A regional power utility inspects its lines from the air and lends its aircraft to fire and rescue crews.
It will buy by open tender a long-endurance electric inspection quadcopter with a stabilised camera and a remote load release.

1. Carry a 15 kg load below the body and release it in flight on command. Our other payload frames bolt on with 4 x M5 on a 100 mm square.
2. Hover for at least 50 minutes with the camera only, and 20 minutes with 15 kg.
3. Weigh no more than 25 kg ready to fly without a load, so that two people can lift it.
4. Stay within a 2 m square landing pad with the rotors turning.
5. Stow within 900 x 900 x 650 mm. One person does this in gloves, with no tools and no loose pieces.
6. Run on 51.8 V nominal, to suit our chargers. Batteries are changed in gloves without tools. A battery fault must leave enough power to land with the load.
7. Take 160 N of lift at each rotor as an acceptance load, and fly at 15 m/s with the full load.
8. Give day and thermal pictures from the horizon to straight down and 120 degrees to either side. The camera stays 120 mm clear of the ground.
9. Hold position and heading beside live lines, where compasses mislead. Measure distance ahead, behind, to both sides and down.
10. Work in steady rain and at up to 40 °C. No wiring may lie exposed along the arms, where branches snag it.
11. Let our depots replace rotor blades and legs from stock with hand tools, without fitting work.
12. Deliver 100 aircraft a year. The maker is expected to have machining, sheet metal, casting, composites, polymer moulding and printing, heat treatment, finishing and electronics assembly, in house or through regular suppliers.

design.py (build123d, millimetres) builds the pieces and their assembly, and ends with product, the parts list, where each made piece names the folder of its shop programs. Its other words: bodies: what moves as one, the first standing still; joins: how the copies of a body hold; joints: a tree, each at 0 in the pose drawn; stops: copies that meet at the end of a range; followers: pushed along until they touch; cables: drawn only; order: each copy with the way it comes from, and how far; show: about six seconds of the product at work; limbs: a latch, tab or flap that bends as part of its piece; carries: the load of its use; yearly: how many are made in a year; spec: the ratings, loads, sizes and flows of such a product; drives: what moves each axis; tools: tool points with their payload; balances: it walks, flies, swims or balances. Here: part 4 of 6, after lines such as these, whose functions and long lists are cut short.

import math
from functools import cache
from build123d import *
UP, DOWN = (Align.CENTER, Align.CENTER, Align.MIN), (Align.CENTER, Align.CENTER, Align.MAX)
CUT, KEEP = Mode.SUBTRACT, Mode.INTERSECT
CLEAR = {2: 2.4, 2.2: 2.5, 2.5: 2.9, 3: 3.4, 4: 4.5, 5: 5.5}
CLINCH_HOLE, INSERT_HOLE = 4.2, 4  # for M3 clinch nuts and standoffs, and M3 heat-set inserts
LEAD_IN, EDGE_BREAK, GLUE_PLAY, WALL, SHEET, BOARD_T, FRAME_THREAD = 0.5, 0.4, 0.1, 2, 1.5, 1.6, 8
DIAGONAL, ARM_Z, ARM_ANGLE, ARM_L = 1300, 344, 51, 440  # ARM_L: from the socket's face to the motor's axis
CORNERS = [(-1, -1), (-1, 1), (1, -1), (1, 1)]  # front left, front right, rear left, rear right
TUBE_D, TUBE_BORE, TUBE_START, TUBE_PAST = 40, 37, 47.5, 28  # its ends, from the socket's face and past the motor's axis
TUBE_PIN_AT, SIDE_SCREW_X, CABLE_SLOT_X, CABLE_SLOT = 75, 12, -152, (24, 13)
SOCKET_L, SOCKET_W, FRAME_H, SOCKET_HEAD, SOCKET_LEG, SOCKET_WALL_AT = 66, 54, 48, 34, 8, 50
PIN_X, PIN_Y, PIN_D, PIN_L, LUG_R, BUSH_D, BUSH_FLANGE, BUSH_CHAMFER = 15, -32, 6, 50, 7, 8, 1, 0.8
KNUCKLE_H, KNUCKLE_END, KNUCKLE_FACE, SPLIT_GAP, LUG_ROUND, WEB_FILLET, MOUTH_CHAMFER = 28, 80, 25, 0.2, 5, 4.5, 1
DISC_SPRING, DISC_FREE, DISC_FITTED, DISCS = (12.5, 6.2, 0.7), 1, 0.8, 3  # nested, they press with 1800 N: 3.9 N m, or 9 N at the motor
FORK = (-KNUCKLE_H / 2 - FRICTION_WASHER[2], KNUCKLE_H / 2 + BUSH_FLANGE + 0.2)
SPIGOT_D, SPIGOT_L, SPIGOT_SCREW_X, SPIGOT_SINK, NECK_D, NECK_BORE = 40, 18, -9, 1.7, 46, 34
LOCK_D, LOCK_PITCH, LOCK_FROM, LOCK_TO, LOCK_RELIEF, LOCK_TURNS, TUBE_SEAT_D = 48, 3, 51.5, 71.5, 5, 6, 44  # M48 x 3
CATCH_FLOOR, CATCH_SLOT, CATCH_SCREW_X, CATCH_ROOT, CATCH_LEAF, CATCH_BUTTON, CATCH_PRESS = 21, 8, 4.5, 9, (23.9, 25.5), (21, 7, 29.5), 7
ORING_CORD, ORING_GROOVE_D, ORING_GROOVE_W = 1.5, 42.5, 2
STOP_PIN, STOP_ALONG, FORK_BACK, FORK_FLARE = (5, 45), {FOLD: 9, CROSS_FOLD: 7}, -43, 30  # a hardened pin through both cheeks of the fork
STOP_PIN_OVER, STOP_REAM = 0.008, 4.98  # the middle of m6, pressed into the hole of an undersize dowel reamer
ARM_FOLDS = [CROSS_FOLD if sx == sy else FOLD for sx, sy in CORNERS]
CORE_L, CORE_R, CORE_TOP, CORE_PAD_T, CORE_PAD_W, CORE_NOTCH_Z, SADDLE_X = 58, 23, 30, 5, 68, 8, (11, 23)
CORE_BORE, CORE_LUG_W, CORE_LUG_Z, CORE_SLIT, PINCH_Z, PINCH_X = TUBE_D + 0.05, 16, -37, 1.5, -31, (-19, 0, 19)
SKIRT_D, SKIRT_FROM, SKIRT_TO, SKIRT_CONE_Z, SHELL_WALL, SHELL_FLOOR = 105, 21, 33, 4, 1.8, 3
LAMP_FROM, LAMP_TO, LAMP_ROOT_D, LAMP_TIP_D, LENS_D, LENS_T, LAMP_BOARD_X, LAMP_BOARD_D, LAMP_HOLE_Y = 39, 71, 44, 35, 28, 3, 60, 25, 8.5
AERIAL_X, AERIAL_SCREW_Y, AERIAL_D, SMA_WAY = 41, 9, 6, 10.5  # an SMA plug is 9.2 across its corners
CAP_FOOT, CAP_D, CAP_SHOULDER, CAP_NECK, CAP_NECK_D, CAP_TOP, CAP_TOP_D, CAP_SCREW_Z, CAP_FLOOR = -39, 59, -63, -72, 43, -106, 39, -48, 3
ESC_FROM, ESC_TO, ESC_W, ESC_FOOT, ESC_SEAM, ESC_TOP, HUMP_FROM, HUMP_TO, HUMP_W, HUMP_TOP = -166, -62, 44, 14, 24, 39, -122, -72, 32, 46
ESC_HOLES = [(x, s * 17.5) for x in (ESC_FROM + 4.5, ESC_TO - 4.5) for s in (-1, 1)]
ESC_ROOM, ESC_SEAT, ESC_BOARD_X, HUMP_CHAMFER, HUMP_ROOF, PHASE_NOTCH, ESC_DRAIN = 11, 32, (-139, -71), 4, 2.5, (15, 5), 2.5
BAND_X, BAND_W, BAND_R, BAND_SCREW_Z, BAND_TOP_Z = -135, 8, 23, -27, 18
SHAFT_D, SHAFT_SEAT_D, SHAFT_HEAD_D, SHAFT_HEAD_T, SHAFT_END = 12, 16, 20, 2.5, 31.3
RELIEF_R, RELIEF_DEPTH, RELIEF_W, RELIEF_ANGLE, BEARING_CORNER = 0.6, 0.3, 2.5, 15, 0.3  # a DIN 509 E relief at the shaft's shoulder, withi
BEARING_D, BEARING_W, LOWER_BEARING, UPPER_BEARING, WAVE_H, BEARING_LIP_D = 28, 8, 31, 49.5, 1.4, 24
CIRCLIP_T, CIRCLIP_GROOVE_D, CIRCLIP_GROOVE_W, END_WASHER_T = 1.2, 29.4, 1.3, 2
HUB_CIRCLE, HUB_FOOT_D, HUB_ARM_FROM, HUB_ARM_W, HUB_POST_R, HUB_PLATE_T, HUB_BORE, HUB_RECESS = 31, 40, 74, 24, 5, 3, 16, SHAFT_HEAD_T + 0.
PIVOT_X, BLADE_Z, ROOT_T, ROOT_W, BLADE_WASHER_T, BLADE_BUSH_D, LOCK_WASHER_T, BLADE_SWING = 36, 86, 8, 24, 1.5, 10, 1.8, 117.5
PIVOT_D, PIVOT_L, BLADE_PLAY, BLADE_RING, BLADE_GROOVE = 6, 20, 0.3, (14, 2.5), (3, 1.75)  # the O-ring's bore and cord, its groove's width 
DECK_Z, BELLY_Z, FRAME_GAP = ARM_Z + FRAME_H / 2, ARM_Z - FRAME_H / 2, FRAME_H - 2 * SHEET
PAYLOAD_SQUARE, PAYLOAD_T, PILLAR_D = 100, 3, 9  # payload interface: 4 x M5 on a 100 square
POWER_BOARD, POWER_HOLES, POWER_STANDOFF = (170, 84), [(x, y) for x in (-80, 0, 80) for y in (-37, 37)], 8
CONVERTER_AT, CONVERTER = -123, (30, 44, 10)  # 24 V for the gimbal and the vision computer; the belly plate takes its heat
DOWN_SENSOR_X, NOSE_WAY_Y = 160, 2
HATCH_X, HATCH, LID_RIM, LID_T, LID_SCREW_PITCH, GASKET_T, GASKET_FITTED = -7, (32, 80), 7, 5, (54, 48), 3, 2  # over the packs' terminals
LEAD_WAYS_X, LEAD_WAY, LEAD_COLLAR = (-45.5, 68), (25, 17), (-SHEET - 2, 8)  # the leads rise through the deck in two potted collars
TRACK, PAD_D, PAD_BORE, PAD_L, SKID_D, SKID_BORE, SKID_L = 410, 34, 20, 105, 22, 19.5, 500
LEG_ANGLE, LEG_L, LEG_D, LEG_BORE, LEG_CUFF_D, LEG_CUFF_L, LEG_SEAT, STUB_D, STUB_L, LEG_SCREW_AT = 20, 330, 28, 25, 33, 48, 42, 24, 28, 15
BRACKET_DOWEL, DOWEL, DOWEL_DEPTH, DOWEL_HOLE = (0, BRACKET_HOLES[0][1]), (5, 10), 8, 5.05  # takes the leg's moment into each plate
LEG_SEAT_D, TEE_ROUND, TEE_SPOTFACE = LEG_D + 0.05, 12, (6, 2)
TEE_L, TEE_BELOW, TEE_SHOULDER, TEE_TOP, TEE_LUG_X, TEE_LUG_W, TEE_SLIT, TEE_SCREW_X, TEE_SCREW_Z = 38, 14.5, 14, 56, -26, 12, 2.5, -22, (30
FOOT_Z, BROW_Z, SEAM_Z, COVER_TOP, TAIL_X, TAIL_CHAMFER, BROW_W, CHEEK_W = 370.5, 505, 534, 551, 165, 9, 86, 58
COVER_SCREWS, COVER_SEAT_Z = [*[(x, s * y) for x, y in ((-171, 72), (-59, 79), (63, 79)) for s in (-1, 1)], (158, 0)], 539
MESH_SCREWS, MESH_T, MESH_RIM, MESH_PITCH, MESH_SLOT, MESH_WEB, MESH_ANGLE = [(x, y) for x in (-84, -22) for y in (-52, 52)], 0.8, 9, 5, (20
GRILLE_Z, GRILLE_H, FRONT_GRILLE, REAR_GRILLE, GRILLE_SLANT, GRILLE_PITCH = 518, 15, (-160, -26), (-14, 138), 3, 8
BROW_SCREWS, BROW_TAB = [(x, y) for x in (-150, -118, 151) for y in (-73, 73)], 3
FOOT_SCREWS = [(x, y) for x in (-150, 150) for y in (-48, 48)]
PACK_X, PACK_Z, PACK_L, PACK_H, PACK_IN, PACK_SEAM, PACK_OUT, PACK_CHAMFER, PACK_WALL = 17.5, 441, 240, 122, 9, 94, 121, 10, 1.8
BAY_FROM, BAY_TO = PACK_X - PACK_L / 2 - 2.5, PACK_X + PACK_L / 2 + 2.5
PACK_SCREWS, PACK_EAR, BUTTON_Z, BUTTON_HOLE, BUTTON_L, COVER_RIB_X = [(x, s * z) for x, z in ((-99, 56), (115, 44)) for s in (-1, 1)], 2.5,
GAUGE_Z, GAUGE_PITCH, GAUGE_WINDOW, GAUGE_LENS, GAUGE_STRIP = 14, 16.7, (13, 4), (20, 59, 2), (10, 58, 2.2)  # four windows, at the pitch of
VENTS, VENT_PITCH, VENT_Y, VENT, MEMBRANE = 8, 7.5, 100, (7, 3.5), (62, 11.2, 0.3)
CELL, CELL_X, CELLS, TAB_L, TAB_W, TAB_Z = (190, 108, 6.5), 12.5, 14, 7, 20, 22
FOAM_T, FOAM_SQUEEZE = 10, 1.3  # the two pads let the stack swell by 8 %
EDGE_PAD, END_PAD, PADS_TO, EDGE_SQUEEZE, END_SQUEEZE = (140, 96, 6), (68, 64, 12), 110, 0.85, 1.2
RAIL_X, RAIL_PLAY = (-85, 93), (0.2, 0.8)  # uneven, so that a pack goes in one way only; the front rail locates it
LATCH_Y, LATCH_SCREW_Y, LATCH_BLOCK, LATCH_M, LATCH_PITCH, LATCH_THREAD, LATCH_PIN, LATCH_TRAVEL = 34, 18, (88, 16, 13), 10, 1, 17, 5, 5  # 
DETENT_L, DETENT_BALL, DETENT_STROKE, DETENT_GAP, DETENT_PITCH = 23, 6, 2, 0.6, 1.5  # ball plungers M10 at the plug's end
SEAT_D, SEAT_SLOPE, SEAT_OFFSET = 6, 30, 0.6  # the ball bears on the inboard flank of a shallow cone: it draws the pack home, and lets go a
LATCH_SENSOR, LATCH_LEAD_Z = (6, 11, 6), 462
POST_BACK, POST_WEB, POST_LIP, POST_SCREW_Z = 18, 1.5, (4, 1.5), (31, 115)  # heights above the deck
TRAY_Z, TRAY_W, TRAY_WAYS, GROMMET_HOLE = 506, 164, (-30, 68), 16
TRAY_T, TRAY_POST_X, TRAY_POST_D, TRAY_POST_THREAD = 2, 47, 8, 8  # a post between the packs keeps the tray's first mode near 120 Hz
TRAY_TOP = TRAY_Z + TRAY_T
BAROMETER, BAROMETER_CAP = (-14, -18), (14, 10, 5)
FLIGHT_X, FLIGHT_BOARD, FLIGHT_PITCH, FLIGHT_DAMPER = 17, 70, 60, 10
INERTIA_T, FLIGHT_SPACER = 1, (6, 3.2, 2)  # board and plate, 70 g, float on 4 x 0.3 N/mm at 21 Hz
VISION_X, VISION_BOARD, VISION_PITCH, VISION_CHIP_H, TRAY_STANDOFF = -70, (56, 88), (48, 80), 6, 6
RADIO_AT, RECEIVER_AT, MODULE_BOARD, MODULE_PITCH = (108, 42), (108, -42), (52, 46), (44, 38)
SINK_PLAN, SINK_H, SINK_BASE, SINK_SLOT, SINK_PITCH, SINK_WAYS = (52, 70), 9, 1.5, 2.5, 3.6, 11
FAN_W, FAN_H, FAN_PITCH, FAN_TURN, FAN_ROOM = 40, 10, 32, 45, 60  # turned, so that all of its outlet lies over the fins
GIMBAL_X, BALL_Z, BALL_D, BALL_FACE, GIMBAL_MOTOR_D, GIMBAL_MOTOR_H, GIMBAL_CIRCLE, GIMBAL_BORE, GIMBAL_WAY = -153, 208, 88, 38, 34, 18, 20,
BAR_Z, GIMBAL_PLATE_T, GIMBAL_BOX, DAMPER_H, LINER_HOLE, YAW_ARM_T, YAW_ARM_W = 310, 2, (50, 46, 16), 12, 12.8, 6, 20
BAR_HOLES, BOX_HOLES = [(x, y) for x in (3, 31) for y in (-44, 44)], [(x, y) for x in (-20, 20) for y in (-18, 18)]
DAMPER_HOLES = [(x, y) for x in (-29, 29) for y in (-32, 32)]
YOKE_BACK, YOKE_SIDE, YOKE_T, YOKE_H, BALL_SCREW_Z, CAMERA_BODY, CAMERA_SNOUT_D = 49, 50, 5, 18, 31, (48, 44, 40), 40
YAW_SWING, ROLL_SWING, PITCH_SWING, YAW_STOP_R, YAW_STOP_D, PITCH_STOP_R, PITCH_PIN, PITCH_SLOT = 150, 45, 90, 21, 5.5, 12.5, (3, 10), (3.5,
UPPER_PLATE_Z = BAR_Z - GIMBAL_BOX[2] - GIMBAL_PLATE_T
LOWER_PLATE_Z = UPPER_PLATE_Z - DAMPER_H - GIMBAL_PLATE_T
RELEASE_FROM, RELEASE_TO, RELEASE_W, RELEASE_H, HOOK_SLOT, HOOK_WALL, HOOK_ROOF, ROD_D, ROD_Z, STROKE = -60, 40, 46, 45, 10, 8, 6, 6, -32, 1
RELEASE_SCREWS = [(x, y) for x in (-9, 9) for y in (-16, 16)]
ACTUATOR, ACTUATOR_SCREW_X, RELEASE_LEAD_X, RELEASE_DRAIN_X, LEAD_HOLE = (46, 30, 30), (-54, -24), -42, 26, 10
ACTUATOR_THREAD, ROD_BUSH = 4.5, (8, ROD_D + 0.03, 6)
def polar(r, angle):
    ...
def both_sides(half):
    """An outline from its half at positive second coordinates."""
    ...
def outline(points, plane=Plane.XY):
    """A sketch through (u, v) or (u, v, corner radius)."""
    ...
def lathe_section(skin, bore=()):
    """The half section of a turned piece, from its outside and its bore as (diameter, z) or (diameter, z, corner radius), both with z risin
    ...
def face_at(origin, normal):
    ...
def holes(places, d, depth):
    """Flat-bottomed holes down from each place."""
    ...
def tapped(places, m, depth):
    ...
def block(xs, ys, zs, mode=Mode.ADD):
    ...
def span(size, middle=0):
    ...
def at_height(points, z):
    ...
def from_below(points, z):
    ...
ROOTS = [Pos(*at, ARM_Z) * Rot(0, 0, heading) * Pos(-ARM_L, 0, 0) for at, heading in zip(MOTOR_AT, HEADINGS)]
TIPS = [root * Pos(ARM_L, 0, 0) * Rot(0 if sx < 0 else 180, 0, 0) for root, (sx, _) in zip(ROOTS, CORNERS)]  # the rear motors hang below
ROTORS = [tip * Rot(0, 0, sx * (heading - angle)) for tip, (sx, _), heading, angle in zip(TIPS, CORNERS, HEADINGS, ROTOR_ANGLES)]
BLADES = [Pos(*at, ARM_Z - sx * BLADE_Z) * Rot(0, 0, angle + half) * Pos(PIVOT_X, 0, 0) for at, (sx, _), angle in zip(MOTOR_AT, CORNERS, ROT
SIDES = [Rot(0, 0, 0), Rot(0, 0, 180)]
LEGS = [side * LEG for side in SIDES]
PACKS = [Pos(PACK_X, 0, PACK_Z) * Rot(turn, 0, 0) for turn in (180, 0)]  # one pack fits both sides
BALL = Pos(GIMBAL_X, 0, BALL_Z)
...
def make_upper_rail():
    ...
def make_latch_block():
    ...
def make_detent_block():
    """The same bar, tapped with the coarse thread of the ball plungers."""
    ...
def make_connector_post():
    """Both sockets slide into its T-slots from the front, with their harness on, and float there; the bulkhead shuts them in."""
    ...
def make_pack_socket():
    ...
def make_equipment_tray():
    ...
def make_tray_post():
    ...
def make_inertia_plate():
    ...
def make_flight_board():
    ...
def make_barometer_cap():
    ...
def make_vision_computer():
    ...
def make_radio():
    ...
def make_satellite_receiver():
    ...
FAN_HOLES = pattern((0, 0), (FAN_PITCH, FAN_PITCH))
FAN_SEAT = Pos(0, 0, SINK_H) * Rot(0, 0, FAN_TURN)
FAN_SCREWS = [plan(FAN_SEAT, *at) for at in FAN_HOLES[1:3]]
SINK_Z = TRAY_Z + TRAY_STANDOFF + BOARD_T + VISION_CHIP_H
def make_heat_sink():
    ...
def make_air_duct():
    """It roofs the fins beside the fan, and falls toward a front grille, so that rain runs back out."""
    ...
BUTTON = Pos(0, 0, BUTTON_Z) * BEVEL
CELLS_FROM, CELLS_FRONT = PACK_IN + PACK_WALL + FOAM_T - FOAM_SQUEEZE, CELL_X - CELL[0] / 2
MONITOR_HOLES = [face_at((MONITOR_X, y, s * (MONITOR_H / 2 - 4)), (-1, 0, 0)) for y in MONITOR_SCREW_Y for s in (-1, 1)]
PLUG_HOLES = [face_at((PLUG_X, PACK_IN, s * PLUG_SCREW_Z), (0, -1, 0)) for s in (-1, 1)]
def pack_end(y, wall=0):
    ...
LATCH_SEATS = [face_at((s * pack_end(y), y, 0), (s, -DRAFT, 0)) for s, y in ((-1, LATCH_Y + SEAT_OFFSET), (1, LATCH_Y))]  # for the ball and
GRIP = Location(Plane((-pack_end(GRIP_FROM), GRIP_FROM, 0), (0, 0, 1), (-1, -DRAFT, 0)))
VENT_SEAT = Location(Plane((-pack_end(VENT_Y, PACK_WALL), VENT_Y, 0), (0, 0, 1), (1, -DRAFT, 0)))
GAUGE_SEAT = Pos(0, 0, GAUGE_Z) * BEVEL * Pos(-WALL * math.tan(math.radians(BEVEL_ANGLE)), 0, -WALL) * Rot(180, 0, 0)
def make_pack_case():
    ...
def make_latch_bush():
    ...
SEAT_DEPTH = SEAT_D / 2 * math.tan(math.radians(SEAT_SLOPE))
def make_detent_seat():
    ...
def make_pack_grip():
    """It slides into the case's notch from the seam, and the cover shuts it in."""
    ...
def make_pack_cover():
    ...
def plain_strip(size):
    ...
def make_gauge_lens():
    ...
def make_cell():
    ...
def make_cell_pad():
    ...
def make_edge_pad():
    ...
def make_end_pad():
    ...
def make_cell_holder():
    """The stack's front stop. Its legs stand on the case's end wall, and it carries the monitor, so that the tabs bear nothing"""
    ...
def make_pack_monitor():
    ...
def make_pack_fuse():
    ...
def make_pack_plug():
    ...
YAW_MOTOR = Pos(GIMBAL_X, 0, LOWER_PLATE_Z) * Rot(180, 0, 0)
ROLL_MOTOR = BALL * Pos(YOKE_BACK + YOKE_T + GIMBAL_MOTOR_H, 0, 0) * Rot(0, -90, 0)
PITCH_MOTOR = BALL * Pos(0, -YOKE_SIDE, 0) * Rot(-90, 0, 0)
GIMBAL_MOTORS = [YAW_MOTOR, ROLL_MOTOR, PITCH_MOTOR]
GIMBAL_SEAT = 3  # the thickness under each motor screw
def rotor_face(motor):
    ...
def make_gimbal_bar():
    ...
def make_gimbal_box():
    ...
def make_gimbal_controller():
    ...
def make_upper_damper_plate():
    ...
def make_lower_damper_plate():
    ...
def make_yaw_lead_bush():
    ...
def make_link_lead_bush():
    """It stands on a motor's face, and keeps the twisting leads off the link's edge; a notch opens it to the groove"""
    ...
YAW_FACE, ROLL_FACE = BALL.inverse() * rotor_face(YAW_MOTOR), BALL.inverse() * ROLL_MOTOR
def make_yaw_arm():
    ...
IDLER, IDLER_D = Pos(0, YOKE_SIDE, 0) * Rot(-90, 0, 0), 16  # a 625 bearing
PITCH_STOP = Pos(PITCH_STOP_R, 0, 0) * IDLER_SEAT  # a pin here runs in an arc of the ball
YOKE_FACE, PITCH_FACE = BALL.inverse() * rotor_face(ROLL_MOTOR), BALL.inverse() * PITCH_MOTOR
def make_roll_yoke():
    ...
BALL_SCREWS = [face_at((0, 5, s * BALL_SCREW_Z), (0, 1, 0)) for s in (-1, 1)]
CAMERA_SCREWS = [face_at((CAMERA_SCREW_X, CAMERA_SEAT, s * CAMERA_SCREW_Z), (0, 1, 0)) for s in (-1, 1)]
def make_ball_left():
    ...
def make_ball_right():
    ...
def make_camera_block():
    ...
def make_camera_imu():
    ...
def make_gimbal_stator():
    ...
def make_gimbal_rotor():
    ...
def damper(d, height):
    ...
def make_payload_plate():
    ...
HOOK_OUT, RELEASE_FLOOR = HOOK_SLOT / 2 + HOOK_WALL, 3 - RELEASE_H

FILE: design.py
def make_release_housing():
    y = RELEASE_W / 2 - WALL
    with BuildPart() as housing:
        extrude(outline(both_sides([(RELEASE_FROM, RELEASE_W / 2), (RELEASE_TO, RELEASE_W / 2, 5)])), amount=-RELEASE_H)
        extrude(outline(both_sides([(RELEASE_FROM - 1, y), (-HOOK_OUT, y, 5.5)])), amount=RELEASE_FLOOR, mode=CUT)
        extrude(outline(both_sides([(HOOK_OUT, y, 5.5), (RELEASE_TO - WALL, y, 5.5)])), amount=RELEASE_FLOOR, mode=CUT)
        block(span(HOOK_SLOT), span(RELEASE_W), (-RELEASE_H, -HOOK_ROOF), CUT)
        holes([face_at((-HOOK_OUT, 0, ROD_Z), (-1, 0, 0))], ROD_BUSH[0], 2 * HOOK_OUT)
        holes([(x, 0, RELEASE_FLOOR) for x in (*ACTUATOR_SCREW_X, RELEASE_DRAIN_X)], CLEAR[3], 4)
        tapped(at_height(RELEASE_SCREWS, 0), 4, FRAME_THREAD)
    return housing.part

def make_actuator_case():
    with BuildPart() as case:
        block((-HOOK_OUT - ACTUATOR[0], -HOOK_OUT), span(ACTUATOR[1]), (RELEASE_FLOOR, RELEASE_FLOOR + ACTUATOR[2]))
        holes([face_at((-HOOK_OUT, 0, ROD_Z), (1, 0, 0))], ROD_D + 0.1, 6)
        holes([face_at((-HOOK_OUT - 6, 0, ROD_Z), (1, 0, 0))], ROD_D + 1.6, STROKE + 4)
        holes(from_below([(x, 0) for x in ACTUATOR_SCREW_X], RELEASE_FLOOR), 3, ACTUATOR_THREAD)
    return case.part


def make_actuator_rod():
    tip = STROKE - HOOK_SLOT / 2 - 0.5
    with BuildPart() as rod:
        revolve(lathe_section([(ROD_D + 1.5, -HOOK_OUT - 10), (ROD_D + 1.5, -HOOK_OUT - 6), (ROD_D, -HOOK_OUT - 6), (ROD_D, tip - 1), (ROD_D - 2, tip)]))
    return rod.part


# ---- Standard parts ----

# Machine screws that have no lock nut or lock washer are set with thread-locker, which is not listed as a join
FASTENERS = {
    "Frame screw": "ISO7380 M4x8", "Pillar screw": "ISO7380 M5x10", "Payload screw": "ISO7380 M5x12", "Spigot screw": "ISO10642 M3x8", "Tube pin": "ISO4026 M4x8",
    "Side screw": "ISO7380 M4x16", "Pinch screw": "ISO4762 M4x16", "Motor screw": "ISO4762 M4x12", "End screw": "ISO7380 M5x10", "Hub screw": "ISO4762 M4x35",
    "Wall screw": "TAPPING 2.9x9.5", "Catch screw": "ISO7380 M3x8", "Band top screw": "TAPPING 2.2x6.5", "Plug screw": "ISO7380 M3x6", "Monitor screw": "TAPPING 2.2x6.5",
    "Yaw stop screw": "ISO4762 M3x8", "Camera screw": "ISO7380 M3x12",
    "Controller screw": "ISO4762 M3x12", "Band screw": "ISO4762 M3x20", "Aerial screw": "TAPPING 2.9x9.5", "Cap screw": "TAPPING 2.2x6.5", "Lamp screw": "TAPPING 2.2x6.5",
    "Leg screw": "ISO4762 M5x10", "Leg pin": "ISO4026 M2.5x4", "Tee screw": "ISO4762 M3x12", "Skid screw": "ISO7380 M3x30",
    "Power board screw": "ISO7380 M3x6", "Lower rail screw": "TAPPING 2.9x9.5", "Upper rail screw": "TAPPING 2.2x6.5", "Post screw": "TAPPING 2.9x9.5", "Bulkhead screw": "ISO7380 M3x5",
    "Tray screw": "ISO7380 M3x6", "Tray post screw": "ISO7380 M3x8", "Lid screw": "ISO7380 M3x8", "Latch screw": "ISO7380 M3x8", "Module screw": "ISO7380 M3x5", "Damper screw": "ISO7380 M3x6", "Flight board screw": "ISO7380 M3x8", "Fan screw": "ISO4762 M3x16",
    "Foot screw": "ISO4762 M3x10", "Brow screw": "TAPPING 2.9x9.5", "Cover screw": "ISO4762 M3x10", "Mesh screw": "TAPPING 2.2x6.5", "Pack screw": "TAPPING 2.9x13",
    "Bar screw": "ISO7380 M3x14", "Box screw": "TAPPING 2.9x9.5", "Gimbal damper screw": "ISO7380 M3x6", "Yaw stator screw": "ISO4762 M2x6", "Gimbal screw": "ISO4762 M2x6", "Ball screw": "TAPPING 2.9x13",
    "Release screw": "ISO7380 M4x10", "Actuator screw": "ISO7380 M3x6",
}
HEADS = {  # across, high, socket
    "ISO4762": {2: (3.8, 2, 1.5), 3: (5.5, 3, 2.5), 4: (7, 4, 3), 5: (8.5, 5, 4)}, "ISO7380": {3: (5.7, 1.65, 2), 4: (7.6, 2.2, 2.5), 5: (9.5, 2.75, 3)},
    "ISO10642": {3: (6.7, 1.86, 2)}, "ISO4026": {2.5: (2.5, 0, 1.3), 4: (4, 0, 2)}, "TAPPING": {2.2: (4.2, 1.8, 1.4), 2.9: (5.5, 2.4, 1.8)},
}


@cache
def screw(standard):
    kind, size = standard.split()
    d, length = map(float, size.lstrip("M").split("x"))
    across_head, high, key = HEADS[kind][d]
    r, h = d / 2, across_head / 2
    head = {"ISO4762": [(r, 0), (h, 0), (h, 0.9 * high), (0.9 * h, high)], "ISO7380": [(r, 0), (h, 0), (h, 0.15 * high), (0.8 * h, 0.62 * high), (0.45 * h, high)],
            "ISO10642": [(r, -high), (h, 0)], "ISO4026": [(r, 0)], "TAPPING": [(r, 0), (h, 0), (h, 0.5 * high), (0.65 * h, high)]}[kind]
    tip = [(0.1 * d, -length), (r, 0.8 * d - length)] if kind == "TAPPING" else [(0.38 * d, -length), (r, 0.12 * d - length)]
    with BuildPart() as part:
        revolve(outline([(0, -length), *tip, *head, (0, head[-1][1])], Plane.XZ))
        with BuildSketch(Plane.XY.offset(head[-1][1])):
            RegularPolygon(key / 2, 6, major_radius=False)
        extrude(amount=-0.4 * d, mode=CUT)
    return part.part


def fasteners(name):
    return [place * screw(FASTENERS[name]) for place in SCREWS[name]]


def nut(across_flats, d, height):
    with BuildPart() as part:
        with BuildSketch():
            RegularPolygon(across_flats / 2, 6, major_radius=False)
            Circle(d / 2, mode=CUT)
        extrude(amount=height)
    return part.part


def make_lock_nut(d=3):
    flats, hexagon, height = {3: (5.5, 2.4, 4), 5: (8, 4.7, 6.2)}[d]
    with BuildPart() as part:
        add(nut(flats, d, hexagon))
        revolve(lathe_section([(0.94 * flats, hexagon), (0.94 * flats, height - 0.4), (0.8 * flats, height)], [(d, hexagon), (d, height)]))
    return part.part


def dowel(d, length):
    with BuildPart() as pin:
        Cylinder(d / 2, length, align=UP)
        chamfer(pin.edges().filter_by(GeomType.CIRCLE), d / 10)
    return pin.part


M5_WASHER, SHOULDER_NECK, SHOULDER_THREAD = (10, 5.3, 1), 2.4, 9.5


def shoulder_screw(length):
    """ISO 7379 with a shoulder of 6, which ends on z = 0."""
    shoulder, head = PIVOT_D - 0.02, length + 4.5
    with BuildPart() as part:
        revolve(lathe_section([(4, -SHOULDER_THREAD), (5, LEAD_IN - SHOULDER_THREAD), (5, -SHOULDER_NECK), (3.9, -SHOULDER_NECK), (3.9, 0), (shoulder, 0), (shoulder, length - 2), (5.6, length - 2), (5.6, length),
                               (10, length), (10, head - EDGE_BREAK), (10 - 2 * EDGE_BREAK, head)]))
        with BuildSketch(Plane.XY.offset(head)):
            RegularPolygon(1.5, 6, major_radius=False)
        extrude(amount=-2.4, mode=CUT)
    return part.part


def make_disc_spring():
    outside, bore, sheet = DISC_SPRING
    with BuildPart() as disc:
        revolve(lathe_section([(outside, 0), (outside, sheet)], [(bore, DISC_FITTED - sheet), (bore, DISC_FITTED)]))
    return disc.part


def make_clinch_nut():
    with BuildPart() as part:
        revolve(lathe_section([(CLINCH_HOLE, -0.9), (CLINCH_HOLE, 0), (6.3, 0), (6.3, 1.5)], [(3, -0.9), (3, 1.5)]))
    return part.part


def make_heat_set_insert(d=3, length=4):
    with BuildPart() as part:
        Cylinder((d + 1) / 2, length, align=DOWN)
        holes([(0, 0, 0)], d, length)
    return part.part


def make_hinge_bush():
    with BuildPart() as bush:
        revolve(lathe_section([(BUSH_D - 0.4, -7), (BUSH_D, -6.4), (BUSH_D, 0), (12, 0), (12, BUSH_FLANGE)], [(PIN_D + 0.03, -7), (PIN_D + 0.03, BUSH_FLANGE)]))
    return bush.part


def o_ring(bore, cord):
    with BuildPart() as seal:
        Torus((bore + cord) / 2, cord / 2)
    return seal.part


def make_motor_bearing_inner():
    with BuildPart() as race:
        revolve(lathe_section([(17.1, 0), (17.1, BEARING_W)], [(SHAFT_D, z, BEARING_CORNER) for z in (0, BEARING_W)]))
    return race.part


def make_circlip():
    outer = CIRCLIP_GROOVE_D / 2
    with BuildPart() as clip:
        with BuildSketch():
            Circle(outer + 1)
            with Locations((0, -0.6)):
                Circle(outer - 2.3, mode=CUT)
            with Locations((0, -outer)):
                Rectangle(14, 10)
            Circle(outer, mode=KEEP)
            Rectangle(5.4, 2 * outer, align=(Align.CENTER, Align.MAX), mode=CUT)
            with Locations((-4.7, -11.6), (4.7, -11.6)):
                Circle(1, mode=CUT)
        extrude(amount=CIRCLIP_T)
    return clip.part


def make_wave_washer():
    sheet = 0.3
    wave = (WAVE_H - sheet) / 2
    rims = [Edge.make_spline([(*polar(d / 2, a), wave + wave * polar(1, 3 * a)[0]) for a in range(0, 360, 10)], periodic=True) for d in (23, 27.6)]
    with BuildPart() as washer:
        extrude(Face.make_surface_from_curves(*rims), amount=sheet, dir=(0, 0, 1))
    return washer.part


def make_grommet(hole=GROMMET_HOLE, sheet=SHEET):
    with BuildPart() as grommet:
        revolve(lathe_section([(hole + 2, -2), (hole + 4, 0), (hole, 0), (hole, sheet), (hole + 4, sheet), (hole + 2, sheet + 2)], [(hole - 3, -2), (hole - 3, sheet + 2)]))
    return grommet.part


def make_idler_screw():
    with BuildPart() as part:
        revolve(lathe_section([(4, -8), (4, -2), (3, -2), (3, 0), (5, 0), (5, 6), (9, 6), (9, 10)]))
        with BuildSketch(Plane.XY.offset(10)):
            RegularPolygon(1.25, 6, major_radius=False)
        extrude(amount=-2, mode=CUT)
    return part.part


def make_plunger_body():
    with BuildPart() as body:
        Cylinder(LATCH_M / 2, LATCH_THREAD, align=DOWN)
        add(nut(13, LATCH_PIN, 6))
        Box(*LATCH_SENSOR, align=(Align.CENTER, Align.MIN, Align.MIN))
        Cylinder(LATCH_PIN / 2 + 0.03, 4 * LATCH_THREAD, mode=CUT)
    return body.part


def make_plunger_pin():
    tip, r = -LATCH_THREAD - LATCH_TRAVEL, LATCH_PIN / 2
    with BuildPart() as pin:
        revolve(outline([(0, tip), (r - EDGE_BREAK, tip), (r, tip + EDGE_BREAK), (r, 6.3), (6.5, 6.3), (6.5, 12, 5), (10.5, 17.5, 2), (10.5, 21, 2), (4.5, 26.3, 6), (0, 26.3)], Plane.XZ))
    return pin.part


def make_detent_body():
    with BuildPart() as body:
        revolve(lathe_section([(LATCH_M - 1.6, -DETENT_L), (LATCH_M, 0.8 - DETENT_L), (LATCH_M, -0.8), (LATCH_M - 1.6, 0)]))
        holes([(0, 0, 0)], DETENT_BALL - 0.1, 1)
        holes([(0, 0, -EDGE_BREAK)], DETENT_BALL + 0.1, 0.6 * DETENT_L)
        with BuildSketch(Plane.XY.offset(-DETENT_L)):
            RegularPolygon(2.5, 6, major_radius=False)
        extrude(amount=4, mode=CUT)
    return body.part


def make_detent_ball():
    with BuildPart() as part, Locations((0, 0, DETENT_STROKE - DETENT_BALL / 2)):
        Sphere(DETENT_BALL / 2)
    return part.part


def make_button_body():
    with BuildPart() as body:  # potted, with its leads on
        revolve(lathe_section([(10, -BUTTON_L), (10, -12), (12, -12), (12, 0), (14, 0), (14, 0.7), (12.4, 1.5)]))
        holes([(0, 0, 1.5)], 9.2, 4)
    return body.part


def make_button_cap():
    with BuildPart() as cap, Locations((0, 0, -1)):
        Cylinder(4.5, 2.8, align=UP)
    return cap.part


def make_fan_frame():
    with BuildPart() as frame:
        with BuildSketch():
            RectangleRounded(FAN_W, FAN_W, 3.4)
            Circle(18.7, mode=CUT)
        extrude(amount=FAN_H)
        Cylinder(10.5, 2, align=UP)
        with PolarLocations(14.5, 3, -90):
            Box(10, 3.8, 2, align=UP)
        holes(at_height(FAN_HOLES, FAN_H), 3.5, FAN_H)
    return frame.part


def make_fan_rotor():
    with BuildPart() as rotor:
        with Locations((0, 0, 2.4)):
            Cylinder(10.5, 7.1, align=UP)
        with Locations((0, 0, 6)), PolarLocations(13.6, 7):
            Box(8, 9, 0.8, rotation=(38, 0, 0))
    return rotor.part


def make_link_antenna():
    with BuildPart() as antenna:
        Cylinder(AERIAL_D / 2, 66, align=DOWN)
    return antenna.part


def make_satellite_antenna():
    with BuildPart() as antenna:
        Cylinder(GNSS_D / 2, GNSS_H, align=DOWN)
        fillet(antenna.edges().sort_by(Axis.Z)[0], 3)
        Cylinder(AERIAL_D / 2, 8, align=UP)
    return antenna.part


# ---- Places ----

def on(frames, places):
    """Each of the places on each of the frames."""
    return [frame * (place if isinstance(place, Location) else Pos(*place)) for frame in frames for place in places]


HERE = [Pos(0, 0, 0)]
FLIP = Rot(180, 0, 0)
FOLDS = on(ROOTS, [ALONG_X])
FRONT_TIPS, REAR_TIPS = TIPS[:2], TIPS[2:]
LEG_SEATS = on(LEGS, [(0, 0, LEG_L)])
BULKHEADS = [Pos(BAY_FROM - SHEET, 0, DECK_Z), Pos(BAY_TO + SHEET, 0, DECK_Z) * SIDES[1]]
LATCH_BAR, DETENT_BAR = (Location(Plane((x, 0, PACK_Z), (0, 1, 0), (s, 0, 0))) for x, s in ((BAY_TO + SHEET, 1), (BAY_FROM - SHEET, -1)))
LATCHES = on([LATCH_BAR], [(s * LATCH_Y, 0, LATCH_BLOCK[2]) for s in (-1, 1)])
DETENTS = on(PACKS, [Pos(-pack_end(LATCH_Y) - DETENT_GAP, LATCH_Y, 0) * ALONG_X])
BALL_TOUCH = polar(DETENT_BALL / 2, SEAT_SLOPE)  # from the ball's centre: along its axis and across
DETENT_LEFT = DETENT_GAP + SEAT_DEPTH * (1 - 2 * (SEAT_OFFSET + BALL_TOUCH[1]) / SEAT_D) + DETENT_BALL / 2 - BALL_TOUCH[0]  # of its stroke, with the ball on the seat's flank
HINGES = on(ROOTS, [(PIN_X, PIN_Y, 0)])
YAW_STOP = Pos(GIMBAL_X - YAW_STOP_R, 0, LOWER_PLATE_Z)
POWER_Z, MODULE_Z, FLIGHT_Z = BELLY_Z + POWER_STANDOFF, TRAY_Z + TRAY_STANDOFF, TRAY_TOP + FLIGHT_DAMPER + INERTIA_T + FLIGHT_SPACER[2]
SINK = Pos(VISION_X, 0, SINK_Z)
FAN = SINK * FAN_SEAT
GIMBAL, RELEASE = Pos(GIMBAL_X, 0, 0), Pos(0, 0, BELLY_Z - PAYLOAD_T)
BOX_Z = UPPER_PLATE_Z + GIMBAL_PLATE_T
LAMPS = on(TIPS, [Pos(LAMP_BOARD_X, 0, 0) * ALONG_X])
PAD_PLACES = [Pos(x, 0, 0) * ALONG_X for x in (-SKID_L / 2, SKID_L / 2 - PAD_L)]
STACK = [Pos(CELL_X, CELLS_FROM + k * CELL[2], 0) * Rot(-90, 0, 0) for k in range(CELLS + 1)]
motor_screws = lambda face, seat: on([face], from_below(GIMBAL_HOLES, -seat))
SCREWS = {
    "Frame screw": on(HERE, from_below(FRAME_SCREWS, BELLY_Z) + at_height(FRAME_SCREWS, DECK_Z)),
    "Pillar screw": on(HERE, at_height(PILLARS, DECK_Z)),
    "Payload screw": on([RELEASE], from_below(PILLARS, 0)),
    "Spigot screw": on(FOLDS, across(FRAME_H / 2, SPIGOT_SCREW_X)),
    "Tube pin": on(FOLDS, across(TUBE_SEAT_D / 2 - 0.25, TUBE_PIN_AT)),
    "Side screw": on(TIPS, [face_at((SIDE_SCREW_X, s * SIDE_SCREW_SEAT, 0), (0, s, 0)) for s in (-1, 1)]),
    "Pinch screw": on(TIPS, [face_at((x, -CORE_LUG_W / 2, PINCH_Z), (0, -1, 0)) for x in PINCH_X]),
    "Motor screw": on(TIPS, from_below(MOTOR_HOLES, CORE_TOP - CORE_PAD_T)),
    "End screw": on(ROTORS, from_below([(0, 0)], LOWER_BEARING - END_WASHER_T)),
    "Hub screw": on(ROTORS, at_height(HUB_HOLES, HUB_TOP + HUB_PLATE_T + LOCK_WASHER_T)),
    "Wall screw": on(HERE, from_below(WALL_SCREWS, BELLY_Z) + at_height(WALL_SCREWS, DECK_Z)),
    "Catch screw": on(FOLDS, [CATCH_SEAT * Pos(0, 0, CATCH_LEAF[1] - CATCH_FLOOR)]),
    "Band top screw": on(TIPS, BAND_TOPS),
    "Plug screw": on(PACKS, PLUG_HOLES),
    "Monitor screw": on(PACKS, MONITOR_HOLES),
    "Yaw stop screw": [YAW_STOP * FLIP],
    "Camera screw": on([BALL], CAMERA_SCREWS),
    "Controller screw": on(TIPS, at_height(ESC_HOLES, ESC_SEAT)),
    "Band screw": on(TIPS, [face_at((BAND_X, -7, BAND_SCREW_Z), (0, -1, 0))]),
    "Aerial screw": on(TIPS, at_height(AERIAL_SCREWS, SHELL_Z + SHELL_FLOOR)),
    "Cap screw": on(REAR_TIPS, CAP_SCREWS),
    "Lamp screw": on(LAMPS, [(0, s * LAMP_HOLE_Y, BOARD_T) for s in (-1, 1)]),
    "Leg screw": on(LEG_SEATS, [face_at((0, -LEG_CUFF_D / 2, LEG_SCREW_AT), (0, -1, 0))]),
    "Leg pin": on(LEG_SEATS, [face_at((-LEG_CUFF_D / 2, 0, CUFF_PIN_Z), (-1, 0, 0))]),
    "Tee screw": on(LEGS, [face_at((TEE_SCREW_X, -TEE_LUG_W / 2, z), (0, -1, 0)) for z in TEE_SCREW_Z]),
    "Skid screw": on(LEGS, [face_at((0, TEE_SPOTFACE[1] - LEG_CUFF_D / 2, 0), (0, -1, 0))]),
    "Power board screw": on(HERE, at_height(POWER_HOLES, POWER_Z + BOARD_T)),
    "Lower rail screw": on(HERE, from_below(RAIL_SCREWS, DECK_Z - SHEET)),
    "Upper rail screw": on(HERE, at_height(RAIL_SCREWS, TRAY_TOP)),
    "Post screw": [face_at((BAY_FROM - SHEET, 0, DECK_Z + z), (-1, 0, 0)) for z in POST_SCREW_Z],
    "Bulkhead screw": on(HERE, at_height(BULKHEAD_SCREWS, DECK_Z + SHEET)),
    "Tray screw": on(HERE, at_height(TRAY_SCREWS, TRAY_TOP)),
    "Tray post screw": on(HERE, [*from_below([(TRAY_POST_X, 0)], DECK_Z - SHEET), (TRAY_POST_X, 0, TRAY_TOP)]),
    "Lid screw": on(HERE, at_height(LID_SCREWS, DECK_Z + LID_T)),
    "Latch screw": on([LATCH_BAR, DETENT_BAR], from_below([(s * LATCH_SCREW_Y, 0) for s in (-1, 1)], -SHEET)),
    "Module screw": on(HERE, at_height(TRAY_STANDOFFS, MODULE_Z + BOARD_T)),
    "Damper screw": on(HERE, from_below(FLIGHT_HOLES, TRAY_Z)),
    "Flight board screw": on(HERE, at_height(FLIGHT_HOLES, FLIGHT_Z + BOARD_T)),
    "Fan screw": on([SINK], at_height(FAN_SCREWS, SINK_H + FAN_H)),
    "Foot screw": on(HERE, at_height(FOOT_SCREWS, FOOT_Z + FOOT_TAB)),
    "Brow screw": on(HERE, at_height(BROW_SCREWS, BROW_Z + BROW_TAB)),
    "Cover screw": on(HERE, at_height(COVER_SCREWS, COVER_SEAT_Z)),
    "Mesh screw": on(HERE, at_height(MESH_SCREWS, COVER_TOP)),
    "Pack screw": on(PACKS, [face_at((x, PACK_SEAM - PACK_EAR, z), (0, -1, 0)) for x, z in PACK_SCREWS]),
    "Bar screw": on([GIMBAL], from_below(BAR_HOLES, BAR_Z)),
    "Box screw": on([GIMBAL], from_below(BOX_HOLES, UPPER_PLATE_Z) + at_height(BOX_HOLES, BAR_Z + GIMBAL_PLATE_T)),
    "Gimbal damper screw": on([GIMBAL], at_height(DAMPER_HOLES, BOX_Z) + from_below(DAMPER_HOLES, LOWER_PLATE_Z)),
    "Yaw stator screw": motor_screws(YAW_MOTOR, GIMBAL_PLATE_T),
    "Gimbal screw": [place for face in (rotor_face(YAW_MOTOR), ROLL_MOTOR, rotor_face(ROLL_MOTOR), PITCH_MOTOR, rotor_face(PITCH_MOTOR)) for place in motor_screws(face, GIMBAL_SEAT)],
    "Ball screw": on([BALL], BALL_SCREWS),
    "Release screw": on([RELEASE], at_height(RELEASE_SCREWS, PAYLOAD_T)),
    "Actuator screw": on([RELEASE], from_below([(x, 0) for x in ACTUATOR_SCREW_X], -RELEASE_H)),
}


def copies(piece, places):
    return [place * piece for place in places]


if __name__ == "__main__":
    rear_grille_x, front_grille_x = sum(REAR_GRILLE) / 2, sum(FRONT_GRILLE) / 2
    turning_ccw = [sx == sy for sx, sy in CORNERS for _ in PIVOTS]
    assembly = Compound(children=[
        Pos(0, 0, BELLY_Z) * make_belly_plate(),  # Belly plate-1
        Pos(0, 0, DECK_Z - SHEET) * make_deck_plate(),  # Deck plate-1
        *copies(make_deck_lead_bush(), [Pos(x, 0, DECK_Z) for x in LEAD_WAYS_X]),  # Deck lead bush
        Pos(LEAD_WAYS_X[0], 0, DECK_Z) * make_front_lead_seal(),  # Front lead seal-1
        Pos(LEAD_WAYS_X[1], 0, DECK_Z) * make_rear_lead_seal(),  # Rear lead seal-1
        Pos(0, 0, DECK_Z) * make_deck_gasket(),  # Deck gasket-1
        Pos(0, 0, DECK_Z) * make_deck_lid(),  # Deck lid-1
        *copies(make_grommet(LEAD_HOLE), [Pos(GIMBAL_X, NOSE_WAY_Y, DECK_Z - SHEET), BULKHEADS[1] * Pos(0, 0, LATCH_LEAD_Z - DECK_Z) * ALONG_X]),  # Lead grommet
        *copies(make_corner_socket(), ROOTS),  # Corner socket
        *copies(make_side_wall(), [Pos(0, 0, ARM_Z) * side * turn for side in SIDES for turn in (*HERE, FLIP)]),  # Side wall
        *copies(make_end_wall(), on([Pos(0, 0, ARM_Z)], SIDES)),  # End wall
        *copies(make_pillar(), on(HERE, at_height(PILLARS, BELLY_Z + SHEET))),  # Pillar
        *copies(ring(CLINCH_HOLE, 3, POWER_STANDOFF), on(HERE, at_height(POWER_HOLES, BELLY_Z))),  # Power board standoff
        Pos(0, 0, POWER_Z) * make_power_board(),  # Power board-1
        Pos(CONVERTER_AT, 0, BELLY_Z + SHEET) * make_payload_converter(),  # Payload converter-1
        Pos(GIMBAL_X, 0, BELLY_Z) * make_grommet(),  # Belly grommet-1
        *copies(make_clinch_nut(), on(HERE, at_height(GIMBAL_NUTS, BELLY_Z + SHEET))),  # Belly nut
        *copies(make_clinch_nut(), on(HERE, from_below(DECK_NUTS, DECK_Z - SHEET))),  # Deck nut
        *copies(make_leg_bracket(), on([Pos(0, 0, ARM_Z)], SIDES)),  # Leg bracket
        *copies(dowel(*DOWEL), on(on([Pos(0, 0, ARM_Z)], SIDES), on(DOWEL_SEATS, [(0, 0, -DOWEL_DEPTH)]))),  # Bracket dowel
        *copies(make_leg_socket(), LEG_SEATS),  # Leg socket
        *copies(make_leg_tube(), on(LEGS, [(0, 0, TEE_SHOULDER)])),  # Leg tube
        *copies(make_skid_tee(), LEGS),  # Skid tee
        *copies(make_skid_tube(), on(LEGS, PAD_PLACES[:1])),  # Skid tube
        *copies(make_skid_pad(), on(LEGS, PAD_PLACES)),  # Skid pad
        *copies(make_hinge_neck(), FOLDS),  # Hinge neck
        *copies(make_hinge_knuckle(), FOLDS),  # Hinge knuckle
        *copies(make_hinge_bush(), on(HINGES, [(0, 0, KNUCKLE_H / 2)])),  # Upper hinge bush
        *copies(ring(*ROD_BUSH), on(HINGES, [(0, 0, BUSH_CHAMFER - KNUCKLE_H / 2)])),  # Lower hinge bush
        *copies(make_friction_washer(), on(HINGES, [(0, 0, FORK[0])])),  # Friction washer
        *copies(make_thrust_sleeve(), HINGES),  # Thrust sleeve
        *copies(make_disc_spring(), on(HINGES, [(0, 0, THRUST_TOP + k * DISC_SPRING[2]) for k in range(DISCS)])),  # Disc spring
        *copies(shoulder_screw(PIN_L), on(HINGES, [(0, 0, PIN_TOP - PIN_L)])),  # Hinge pin
        *copies(ring(*M5_WASHER), on(HINGES, from_below([(0, 0)], -FRAME_H / 2))),  # Hinge washer

        *copies(make_lock_nut(5), on(HINGES, from_below([(0, 0)], -FRAME_H / 2 - M5_WASHER[2]))),  # Hinge nut
        *copies(dowel(STOP_PIN[0] + STOP_PIN_OVER, STOP_PIN[1]), [root * Pos(*stop_pin_at(fold), -STOP_PIN[1] / 2) for root, fold in zip(ROOTS, ARM_FOLDS)]),  # Stop pin
        *copies(make_sleeve_catch(), FOLDS),  # Sleeve catch
        *copies(make_lock_sleeve(), FOLDS),  # Lock sleeve
        *copies(o_ring(TUBE_D, ORING_CORD), on(FOLDS, [(0, 0, ORING_AT)])),  # Sleeve O-ring
        *copies(make_arm_tube(), TIPS),  # Arm tube
        *copies(make_root_insert(), on(TIPS, [Pos(TUBE_PIN_AT - ARM_L, 0, 0) * ALONG_X])),  # Root insert
        *copies(make_tube_insert(), on(TIPS, [Pos(SIDE_SCREW_X, 0, 0) * Rot(90, 0, 0) * Rot(0, -90, 0)])),  # Tube insert
        *copies(make_controller_cradle(), TIPS),  # Controller cradle
        *copies(make_arm_lead_bush(), TIPS),  # Arm lead bush
        *copies(make_heat_set_insert(), on(TIPS, at_height(ESC_HOLES, ESC_SEAM))),  # Cradle insert
        *copies(make_controller_housing(), TIPS),  # Controller housing
        *copies(make_speed_controller(), TIPS),  # Speed controller
        *copies(make_lock_nut(), on(TIPS, [face_at((BAND_X, 7, BAND_SCREW_Z), (0, 1, 0))])),  # Band nut
        *copies(make_mount_core(), TIPS),  # Mount core
        *copies(make_mount_shell(), TIPS),  # Mount shell
        *copies(make_lamp_housing(), TIPS),  # Lamp housing
        *copies(make_lamp_board(), LAMPS),  # Lamp board
        *copies(make_lamp_lens(), on(TIPS, [Pos(LAMP_TO - LENS_T, 0, 0) * ALONG_X])),  # Lamp lens
        *copies(make_antenna_fin(), FRONT_TIPS),  # Antenna fin
        *copies(make_link_antenna(), on(FRONT_TIPS, [(AERIAL_X, 0, SHELL_Z)])),  # Link antenna
        *copies(make_antenna_base(), REAR_TIPS),  # Antenna base
        *copies(make_satellite_antenna(), on(REAR_TIPS, [(AERIAL_X, 0, CAP_FOOT - CAP_FLOOR)])),  # Satellite antenna
        *copies(make_antenna_cap(), on(REAR_TIPS, [(AERIAL_X, 0, 0)])),  # Antenna cap
        *copies(make_motor_base(), TIPS),  # Motor base
        *copies(make_stator(), TIPS),  # Motor stator
        *copies(ring(BEARING_D, 18, BEARING_W), on(TIPS, [(0, 0, UPPER_BEARING), (0, 0, LOWER_BEARING)])),  # Motor bearing outer
        *copies(make_motor_bearing_inner(), on(TIPS, [(0, 0, UPPER_BEARING), (0, 0, LOWER_BEARING)])),  # Motor bearing inner
        *copies(make_outer_spacer(), on(TIPS, [(0, 0, LOWER_BEARING + BEARING_W + WAVE_H)])),  # Outer spacer
        *copies(make_inner_spacer(), on(TIPS, [(0, 0, LOWER_BEARING + BEARING_W)])),  # Inner spacer
        *copies(make_wave_washer(), on(TIPS, [(0, 0, LOWER_BEARING + BEARING_W)])),  # Wave washer
        *copies(make_circlip(), on(TIPS, [(0, 0, LOWER_BEARING - CIRCLIP_T)])),  # Circlip
        *copies(make_motor_shaft(), ROTORS),  # Motor shaft
        *copies(make_motor_bell(), ROTORS),  # Motor bell
        *copies(make_magnet_ring(), ROTORS),  # Magnet ring
        *copies(make_end_washer(), on(ROTORS, [(0, 0, LOWER_BEARING - END_WASHER_T)])),  # End washer
        *copies(make_propeller_hub(), ROTORS),  # Propeller hub
        *copies(make_hub_plate(), on(ROTORS, [(0, 0, HUB_TOP)])),  # Hub plate
        *copies(ring(7.6, 4.4, LOCK_WASHER_T), on(ROTORS, at_height(HUB_HOLES, HUB_TOP + HUB_PLATE_T))),  # Hub lock washer
        *copies(make_blade_bush(), on(ROTORS, at_height(PIVOTS, HUB_SEAT))),  # Blade bush
        *copies(o_ring(*BLADE_RING), on(ROTORS, at_height(PIVOTS, HUB_SEAT + (BLADE_PLAY - BLADE_GROOVE[1]) / 2))),  # Blade O-ring
        *copies(make_blade_washer(), on(ROTORS, at_height(PIVOTS, HUB_SEAT + BLADE_PLAY) + at_height(PIVOTS, HUB_TOP - BLADE_WASHER_T))),  # Blade washer
        *copies(shoulder_screw(PIVOT_L), on(ROTORS, from_below(PIVOTS, HUB_ARM_FROM + PIVOT_L))),  # Blade bolt
        *copies(ring(*M5_WASHER), on(ROTORS, at_height(PIVOTS, HUB_TOP + HUB_PLATE_T))),  # Blade nut washer
        *copies(make_lock_nut(5), on(ROTORS, at_height(PIVOTS, HUB_TOP + HUB_PLATE_T + M5_WASHER[2]))),  # Blade nut
        *copies(make_blade_ccw(), [place for place, ccw in zip(BLADES, turning_ccw) if ccw]),  # Blade CCW
        *copies(make_blade_cw(), [place for place, ccw in zip(BLADES, turning_ccw) if not ccw]),  # Blade CW
        *copies(make_bulkhead(), BULKHEADS),  # Bulkhead
        *copies(make_clinch_nut(), on(HERE, from_below(TRAY_SCREWS, TRAY_Z - SHEET))),  # Bulkhead nut
        *copies(make_lower_rail(), [Pos(PACK_X + x, 0, DECK_Z) for x in RAIL_X]),  # Lower rail
        *copies(make_upper_rail(), [Pos(PACK_X + x, 0, TRAY_Z) * FLIP for x in RAIL_X]),  # Upper rail
        Pos(POST_X, 0, DECK_Z) * make_connector_post(),  # Connector post-1
        *copies(make_pack_socket(), PACKS),  # Pack socket
        LATCH_BAR * make_latch_block(),  # Latch block-1
        *copies(make_plunger_body(), LATCHES),  # Latch body
        *copies(make_plunger_pin(), LATCHES),  # Latch pin
        DETENT_BAR * make_detent_block(),  # Detent block-1
        *copies(make_detent_body(), DETENTS),  # Detent body
        *copies(nut(16, LATCH_M, 5), on([DETENT_BAR], [(s * LATCH_Y, 0, LATCH_BLOCK[2]) for s in (-1, 1)])),  # Detent nut
        *copies(make_detent_ball(), on(DETENTS, [(0, 0, DETENT_LEFT - DETENT_STROKE)])),  # Detent ball
        Pos(0, 0, TRAY_Z) * make_equipment_tray(),  # Equipment tray-1
        Pos(TRAY_POST_X, 0, DECK_Z) * make_tray_post(),  # Tray post-1
        *copies(ring(CLINCH_HOLE, 3, TRAY_STANDOFF), on(HERE, at_height(TRAY_STANDOFFS, TRAY_Z))),  # Tray standoff
        *copies(make_grommet(sheet=TRAY_T), [Pos(x, 0, TRAY_Z) for x in TRAY_WAYS]),  # Grommet
        *copies(damper(8, FLIGHT_DAMPER), on(HERE, at_height(FLIGHT_HOLES, TRAY_TOP))),  # Flight board damper
        Pos(FLIGHT_X, 0, TRAY_TOP + FLIGHT_DAMPER) * make_inertia_plate(),  # Inertia plate-1
        *copies(ring(*FLIGHT_SPACER), on(HERE, at_height(FLIGHT_HOLES, FLIGHT_Z - FLIGHT_SPACER[2]))),  # Flight board spacer
        Pos(FLIGHT_X, 0, FLIGHT_Z) * make_flight_board(),  # Flight board-1
        Pos(FLIGHT_X, 0, FLIGHT_Z + BOARD_T) * Pos(BAROMETER[0] - 1, BAROMETER[1]) * make_barometer_cap(),  # Barometer cap-1
        Pos(VISION_X, 0, MODULE_Z) * make_vision_computer(),  # Vision computer-1
        SINK * make_heat_sink(),  # Heat sink-1
        *copies(make_air_duct(), on([SINK], SIDES)),  # Air duct
        FAN * make_fan_frame(),  # Fan frame-1
        FAN * make_fan_rotor(),  # Fan rotor-1
        Pos(*RADIO_AT, MODULE_Z) * make_radio(),  # Radio-1
        Pos(*RECEIVER_AT, MODULE_Z) * make_satellite_receiver(),  # Satellite receiver-1
        make_nose_shell(),  # Nose shell-1
        make_tail_shell(),  # Tail shell-1
        make_brow(),  # Brow-1
        *copies(make_heat_set_insert(), on(HERE, at_height(COVER_SCREWS, SEAM_Z))),  # Cover insert
        Pos(front_grille_x, -BROW_W, GRILLE_Z) * make_front_grille_left(),  # Front grille left-1
        Pos(front_grille_x, BROW_W, GRILLE_Z) * make_front_grille_right(),  # Front grille right-1
        Pos(rear_grille_x, -BROW_W, GRILLE_Z) * make_rear_grille_left(),  # Rear grille left-1
        Pos(rear_grille_x, BROW_W, GRILLE_Z) * make_rear_grille_right(),  # Rear grille right-1
        *copies(make_cheek_vent(), CHEEKS),  # Cheek vent
        *copies(make_range_sensor(), [NOSE_SENSOR, TAIL_SENSOR, *SIDE_SENSORS, DOWN_SENSOR]),  # Range sensor
        PILOT_CAMERA * make_pilot_camera(),  # Pilot camera-1
        make_top_cover(),  # Top cover-1
        Pos(0, 0, COVER_TOP - MESH_T) * make_top_mesh(),  # Top mesh-1
        *copies(make_pack_case(), PACKS),  # Pack case
        *copies(make_pack_cover(), PACKS),  # Pack cover
        *copies(make_cell(), on(PACKS, STACK[:-1])),  # Cell
        *copies(make_cell_pad(), on(PACKS, [STACK[0] * Pos(0, 0, FOAM_SQUEEZE - FOAM_T), STACK[-1] * Pos(0, 0, -FOAM_SQUEEZE)])),  # Cell pad
        *copies(make_edge_pad(), on(PACKS, [Rot(0, turn, 0) * Pos(0, PADS_TO - EDGE_PAD[1] / 2, CELL[1] / 2 - EDGE_SQUEEZE) for turn in (0, 180)])),  # Edge pad
        *copies(make_end_pad(), on(PACKS, [Pos(CELLS_FRONT + CELL[0] - END_SQUEEZE, PADS_TO - END_PAD[1] / 2, 0) * ALONG_X])),  # End pad
        *copies(make_cell_holder(), PACKS),  # Cell holder
        *copies(make_detent_seat(), on(PACKS, LATCH_SEATS[:1])),  # Detent seat
        *copies(make_latch_bush(), on(PACKS, LATCH_SEATS[1:])),  # Latch bush
        *copies(make_pack_grip(), on(PACKS, [GRIP])),  # Pack grip
        *copies(plain_strip(MEMBRANE), on(PACKS, [VENT_SEAT])),  # Vent membrane
        *copies(make_gauge_lens(), on(PACKS, [GAUGE_SEAT])),  # Gauge lens
        *copies(plain_strip(GAUGE_STRIP), on(PACKS, [GAUGE_SEAT * Pos(0, 0, GAUGE_LENS[2])])),  # Gauge strip
        *copies(make_pack_monitor(), PACKS),  # Pack monitor
        *copies(make_pack_fuse(), PACKS),  # Pack fuse
        *copies(make_pack_plug(), PACKS),  # Pack plug
        *copies(make_button_body(), on(PACKS, [BUTTON])),  # Button body
        *copies(make_button_cap(), on(PACKS, [BUTTON])),  # Button cap
        *copies(nut(14, 12, 3), on(PACKS, [BUTTON * Pos(0, 0, -WALL - 3)])),  # Button nut
        *copies(ring(6, 3.2, BELLY_Z - BAR_Z - GIMBAL_PLATE_T), on([GIMBAL], at_height(BAR_HOLES, BAR_Z + GIMBAL_PLATE_T))),  # Bar spacer
        GIMBAL * Pos(0, 0, BAR_Z) * make_gimbal_bar(),  # Gimbal bar-1
        GIMBAL * Pos(0, 0, BOX_Z) * make_gimbal_box(),  # Gimbal box-1
        GIMBAL * Pos(0, 0, BOX_Z + WALL) * make_gimbal_controller(),  # Gimbal controller-1
        GIMBAL * Pos(0, 0, UPPER_PLATE_Z) * make_upper_damper_plate(),  # Upper damper plate-1
        *copies(damper(14, DAMPER_H), on([GIMBAL], at_height(DAMPER_HOLES, LOWER_PLATE_Z + GIMBAL_PLATE_T))),  # Gimbal damper
        GIMBAL * Pos(0, 0, LOWER_PLATE_Z) * make_lower_damper_plate(),  # Lower damper plate-1
        *copies(make_yaw_lead_bush(), on([GIMBAL], [(0, 0, LOWER_PLATE_Z), (0, 0, BAR_Z)])),  # Yaw lead bush
        YAW_STOP * Pos(0, 0, GIMBAL_PLATE_T) * make_lock_nut(),  # Yaw stop nut-1
        *copies(make_gimbal_stator(), GIMBAL_MOTORS),  # Gimbal stator
        *copies(make_gimbal_rotor(), GIMBAL_MOTORS),  # Gimbal rotor
        BALL * make_yaw_arm(),  # Yaw arm-1
        BALL * make_roll_yoke(),  # Roll yoke-1
        *copies(make_link_lead_bush(), on([BALL], [ROLL_FACE, YOKE_FACE, PITCH_FACE])),  # Link lead bush
        BALL * make_ball_left(),  # Ball left-1
        BALL * make_ball_right(),  # Ball right-1
        BALL * make_camera_block(),  # Camera block-1
        BALL * make_camera_imu(),  # Camera IMU-1
        BALL * PITCH_STOP * FLIP * dowel(*PITCH_PIN),  # Pitch stop pin-1
        BALL * IDLER * make_heat_set_insert(4, 8),  # Idler insert-1
        BALL * IDLER * ring(IDLER_D, 9.2, YOKE_T),  # Idler bearing outer-1
        BALL * IDLER * ring(8.5, 5, YOKE_T),  # Idler bearing inner-1
        BALL * IDLER * make_idler_screw(),  # Idler screw-1
        RELEASE * make_payload_plate(),  # Payload plate-1
        RELEASE * Pos(RELEASE_LEAD_X, 0) * make_grommet(LEAD_HOLE, PAYLOAD_T),  # Payload grommet-1
        RELEASE * make_release_housing(),  # Release housing-1
        *copies(ring(*ROD_BUSH), on([RELEASE], [face_at((s * HOOK_SLOT / 2, 0, ROD_Z), (s, 0, 0)) for s in (1, -1)])),  # Rod bush
        RELEASE * make_actuator_case(),  # Actuator case-1
        RELEASE * Pos(0, 0, ROD_Z) * ALONG_X * make_actuator_rod(),  # Actuator rod-1
        *fasteners("Frame screw"),  # Frame screw
        *fasteners("Pillar screw"),  # Pillar screw
        *fasteners("Payload screw"),  # Payload screw
        *fasteners("Spigot screw"),  # Spigot screw
        *fasteners("Tube pin"),  # Tube pin
        *fasteners("Side screw"),  # Side screw
        *fasteners("Pinch screw"),  # Pinch screw
        *fasteners("Motor screw"),  # Motor screw
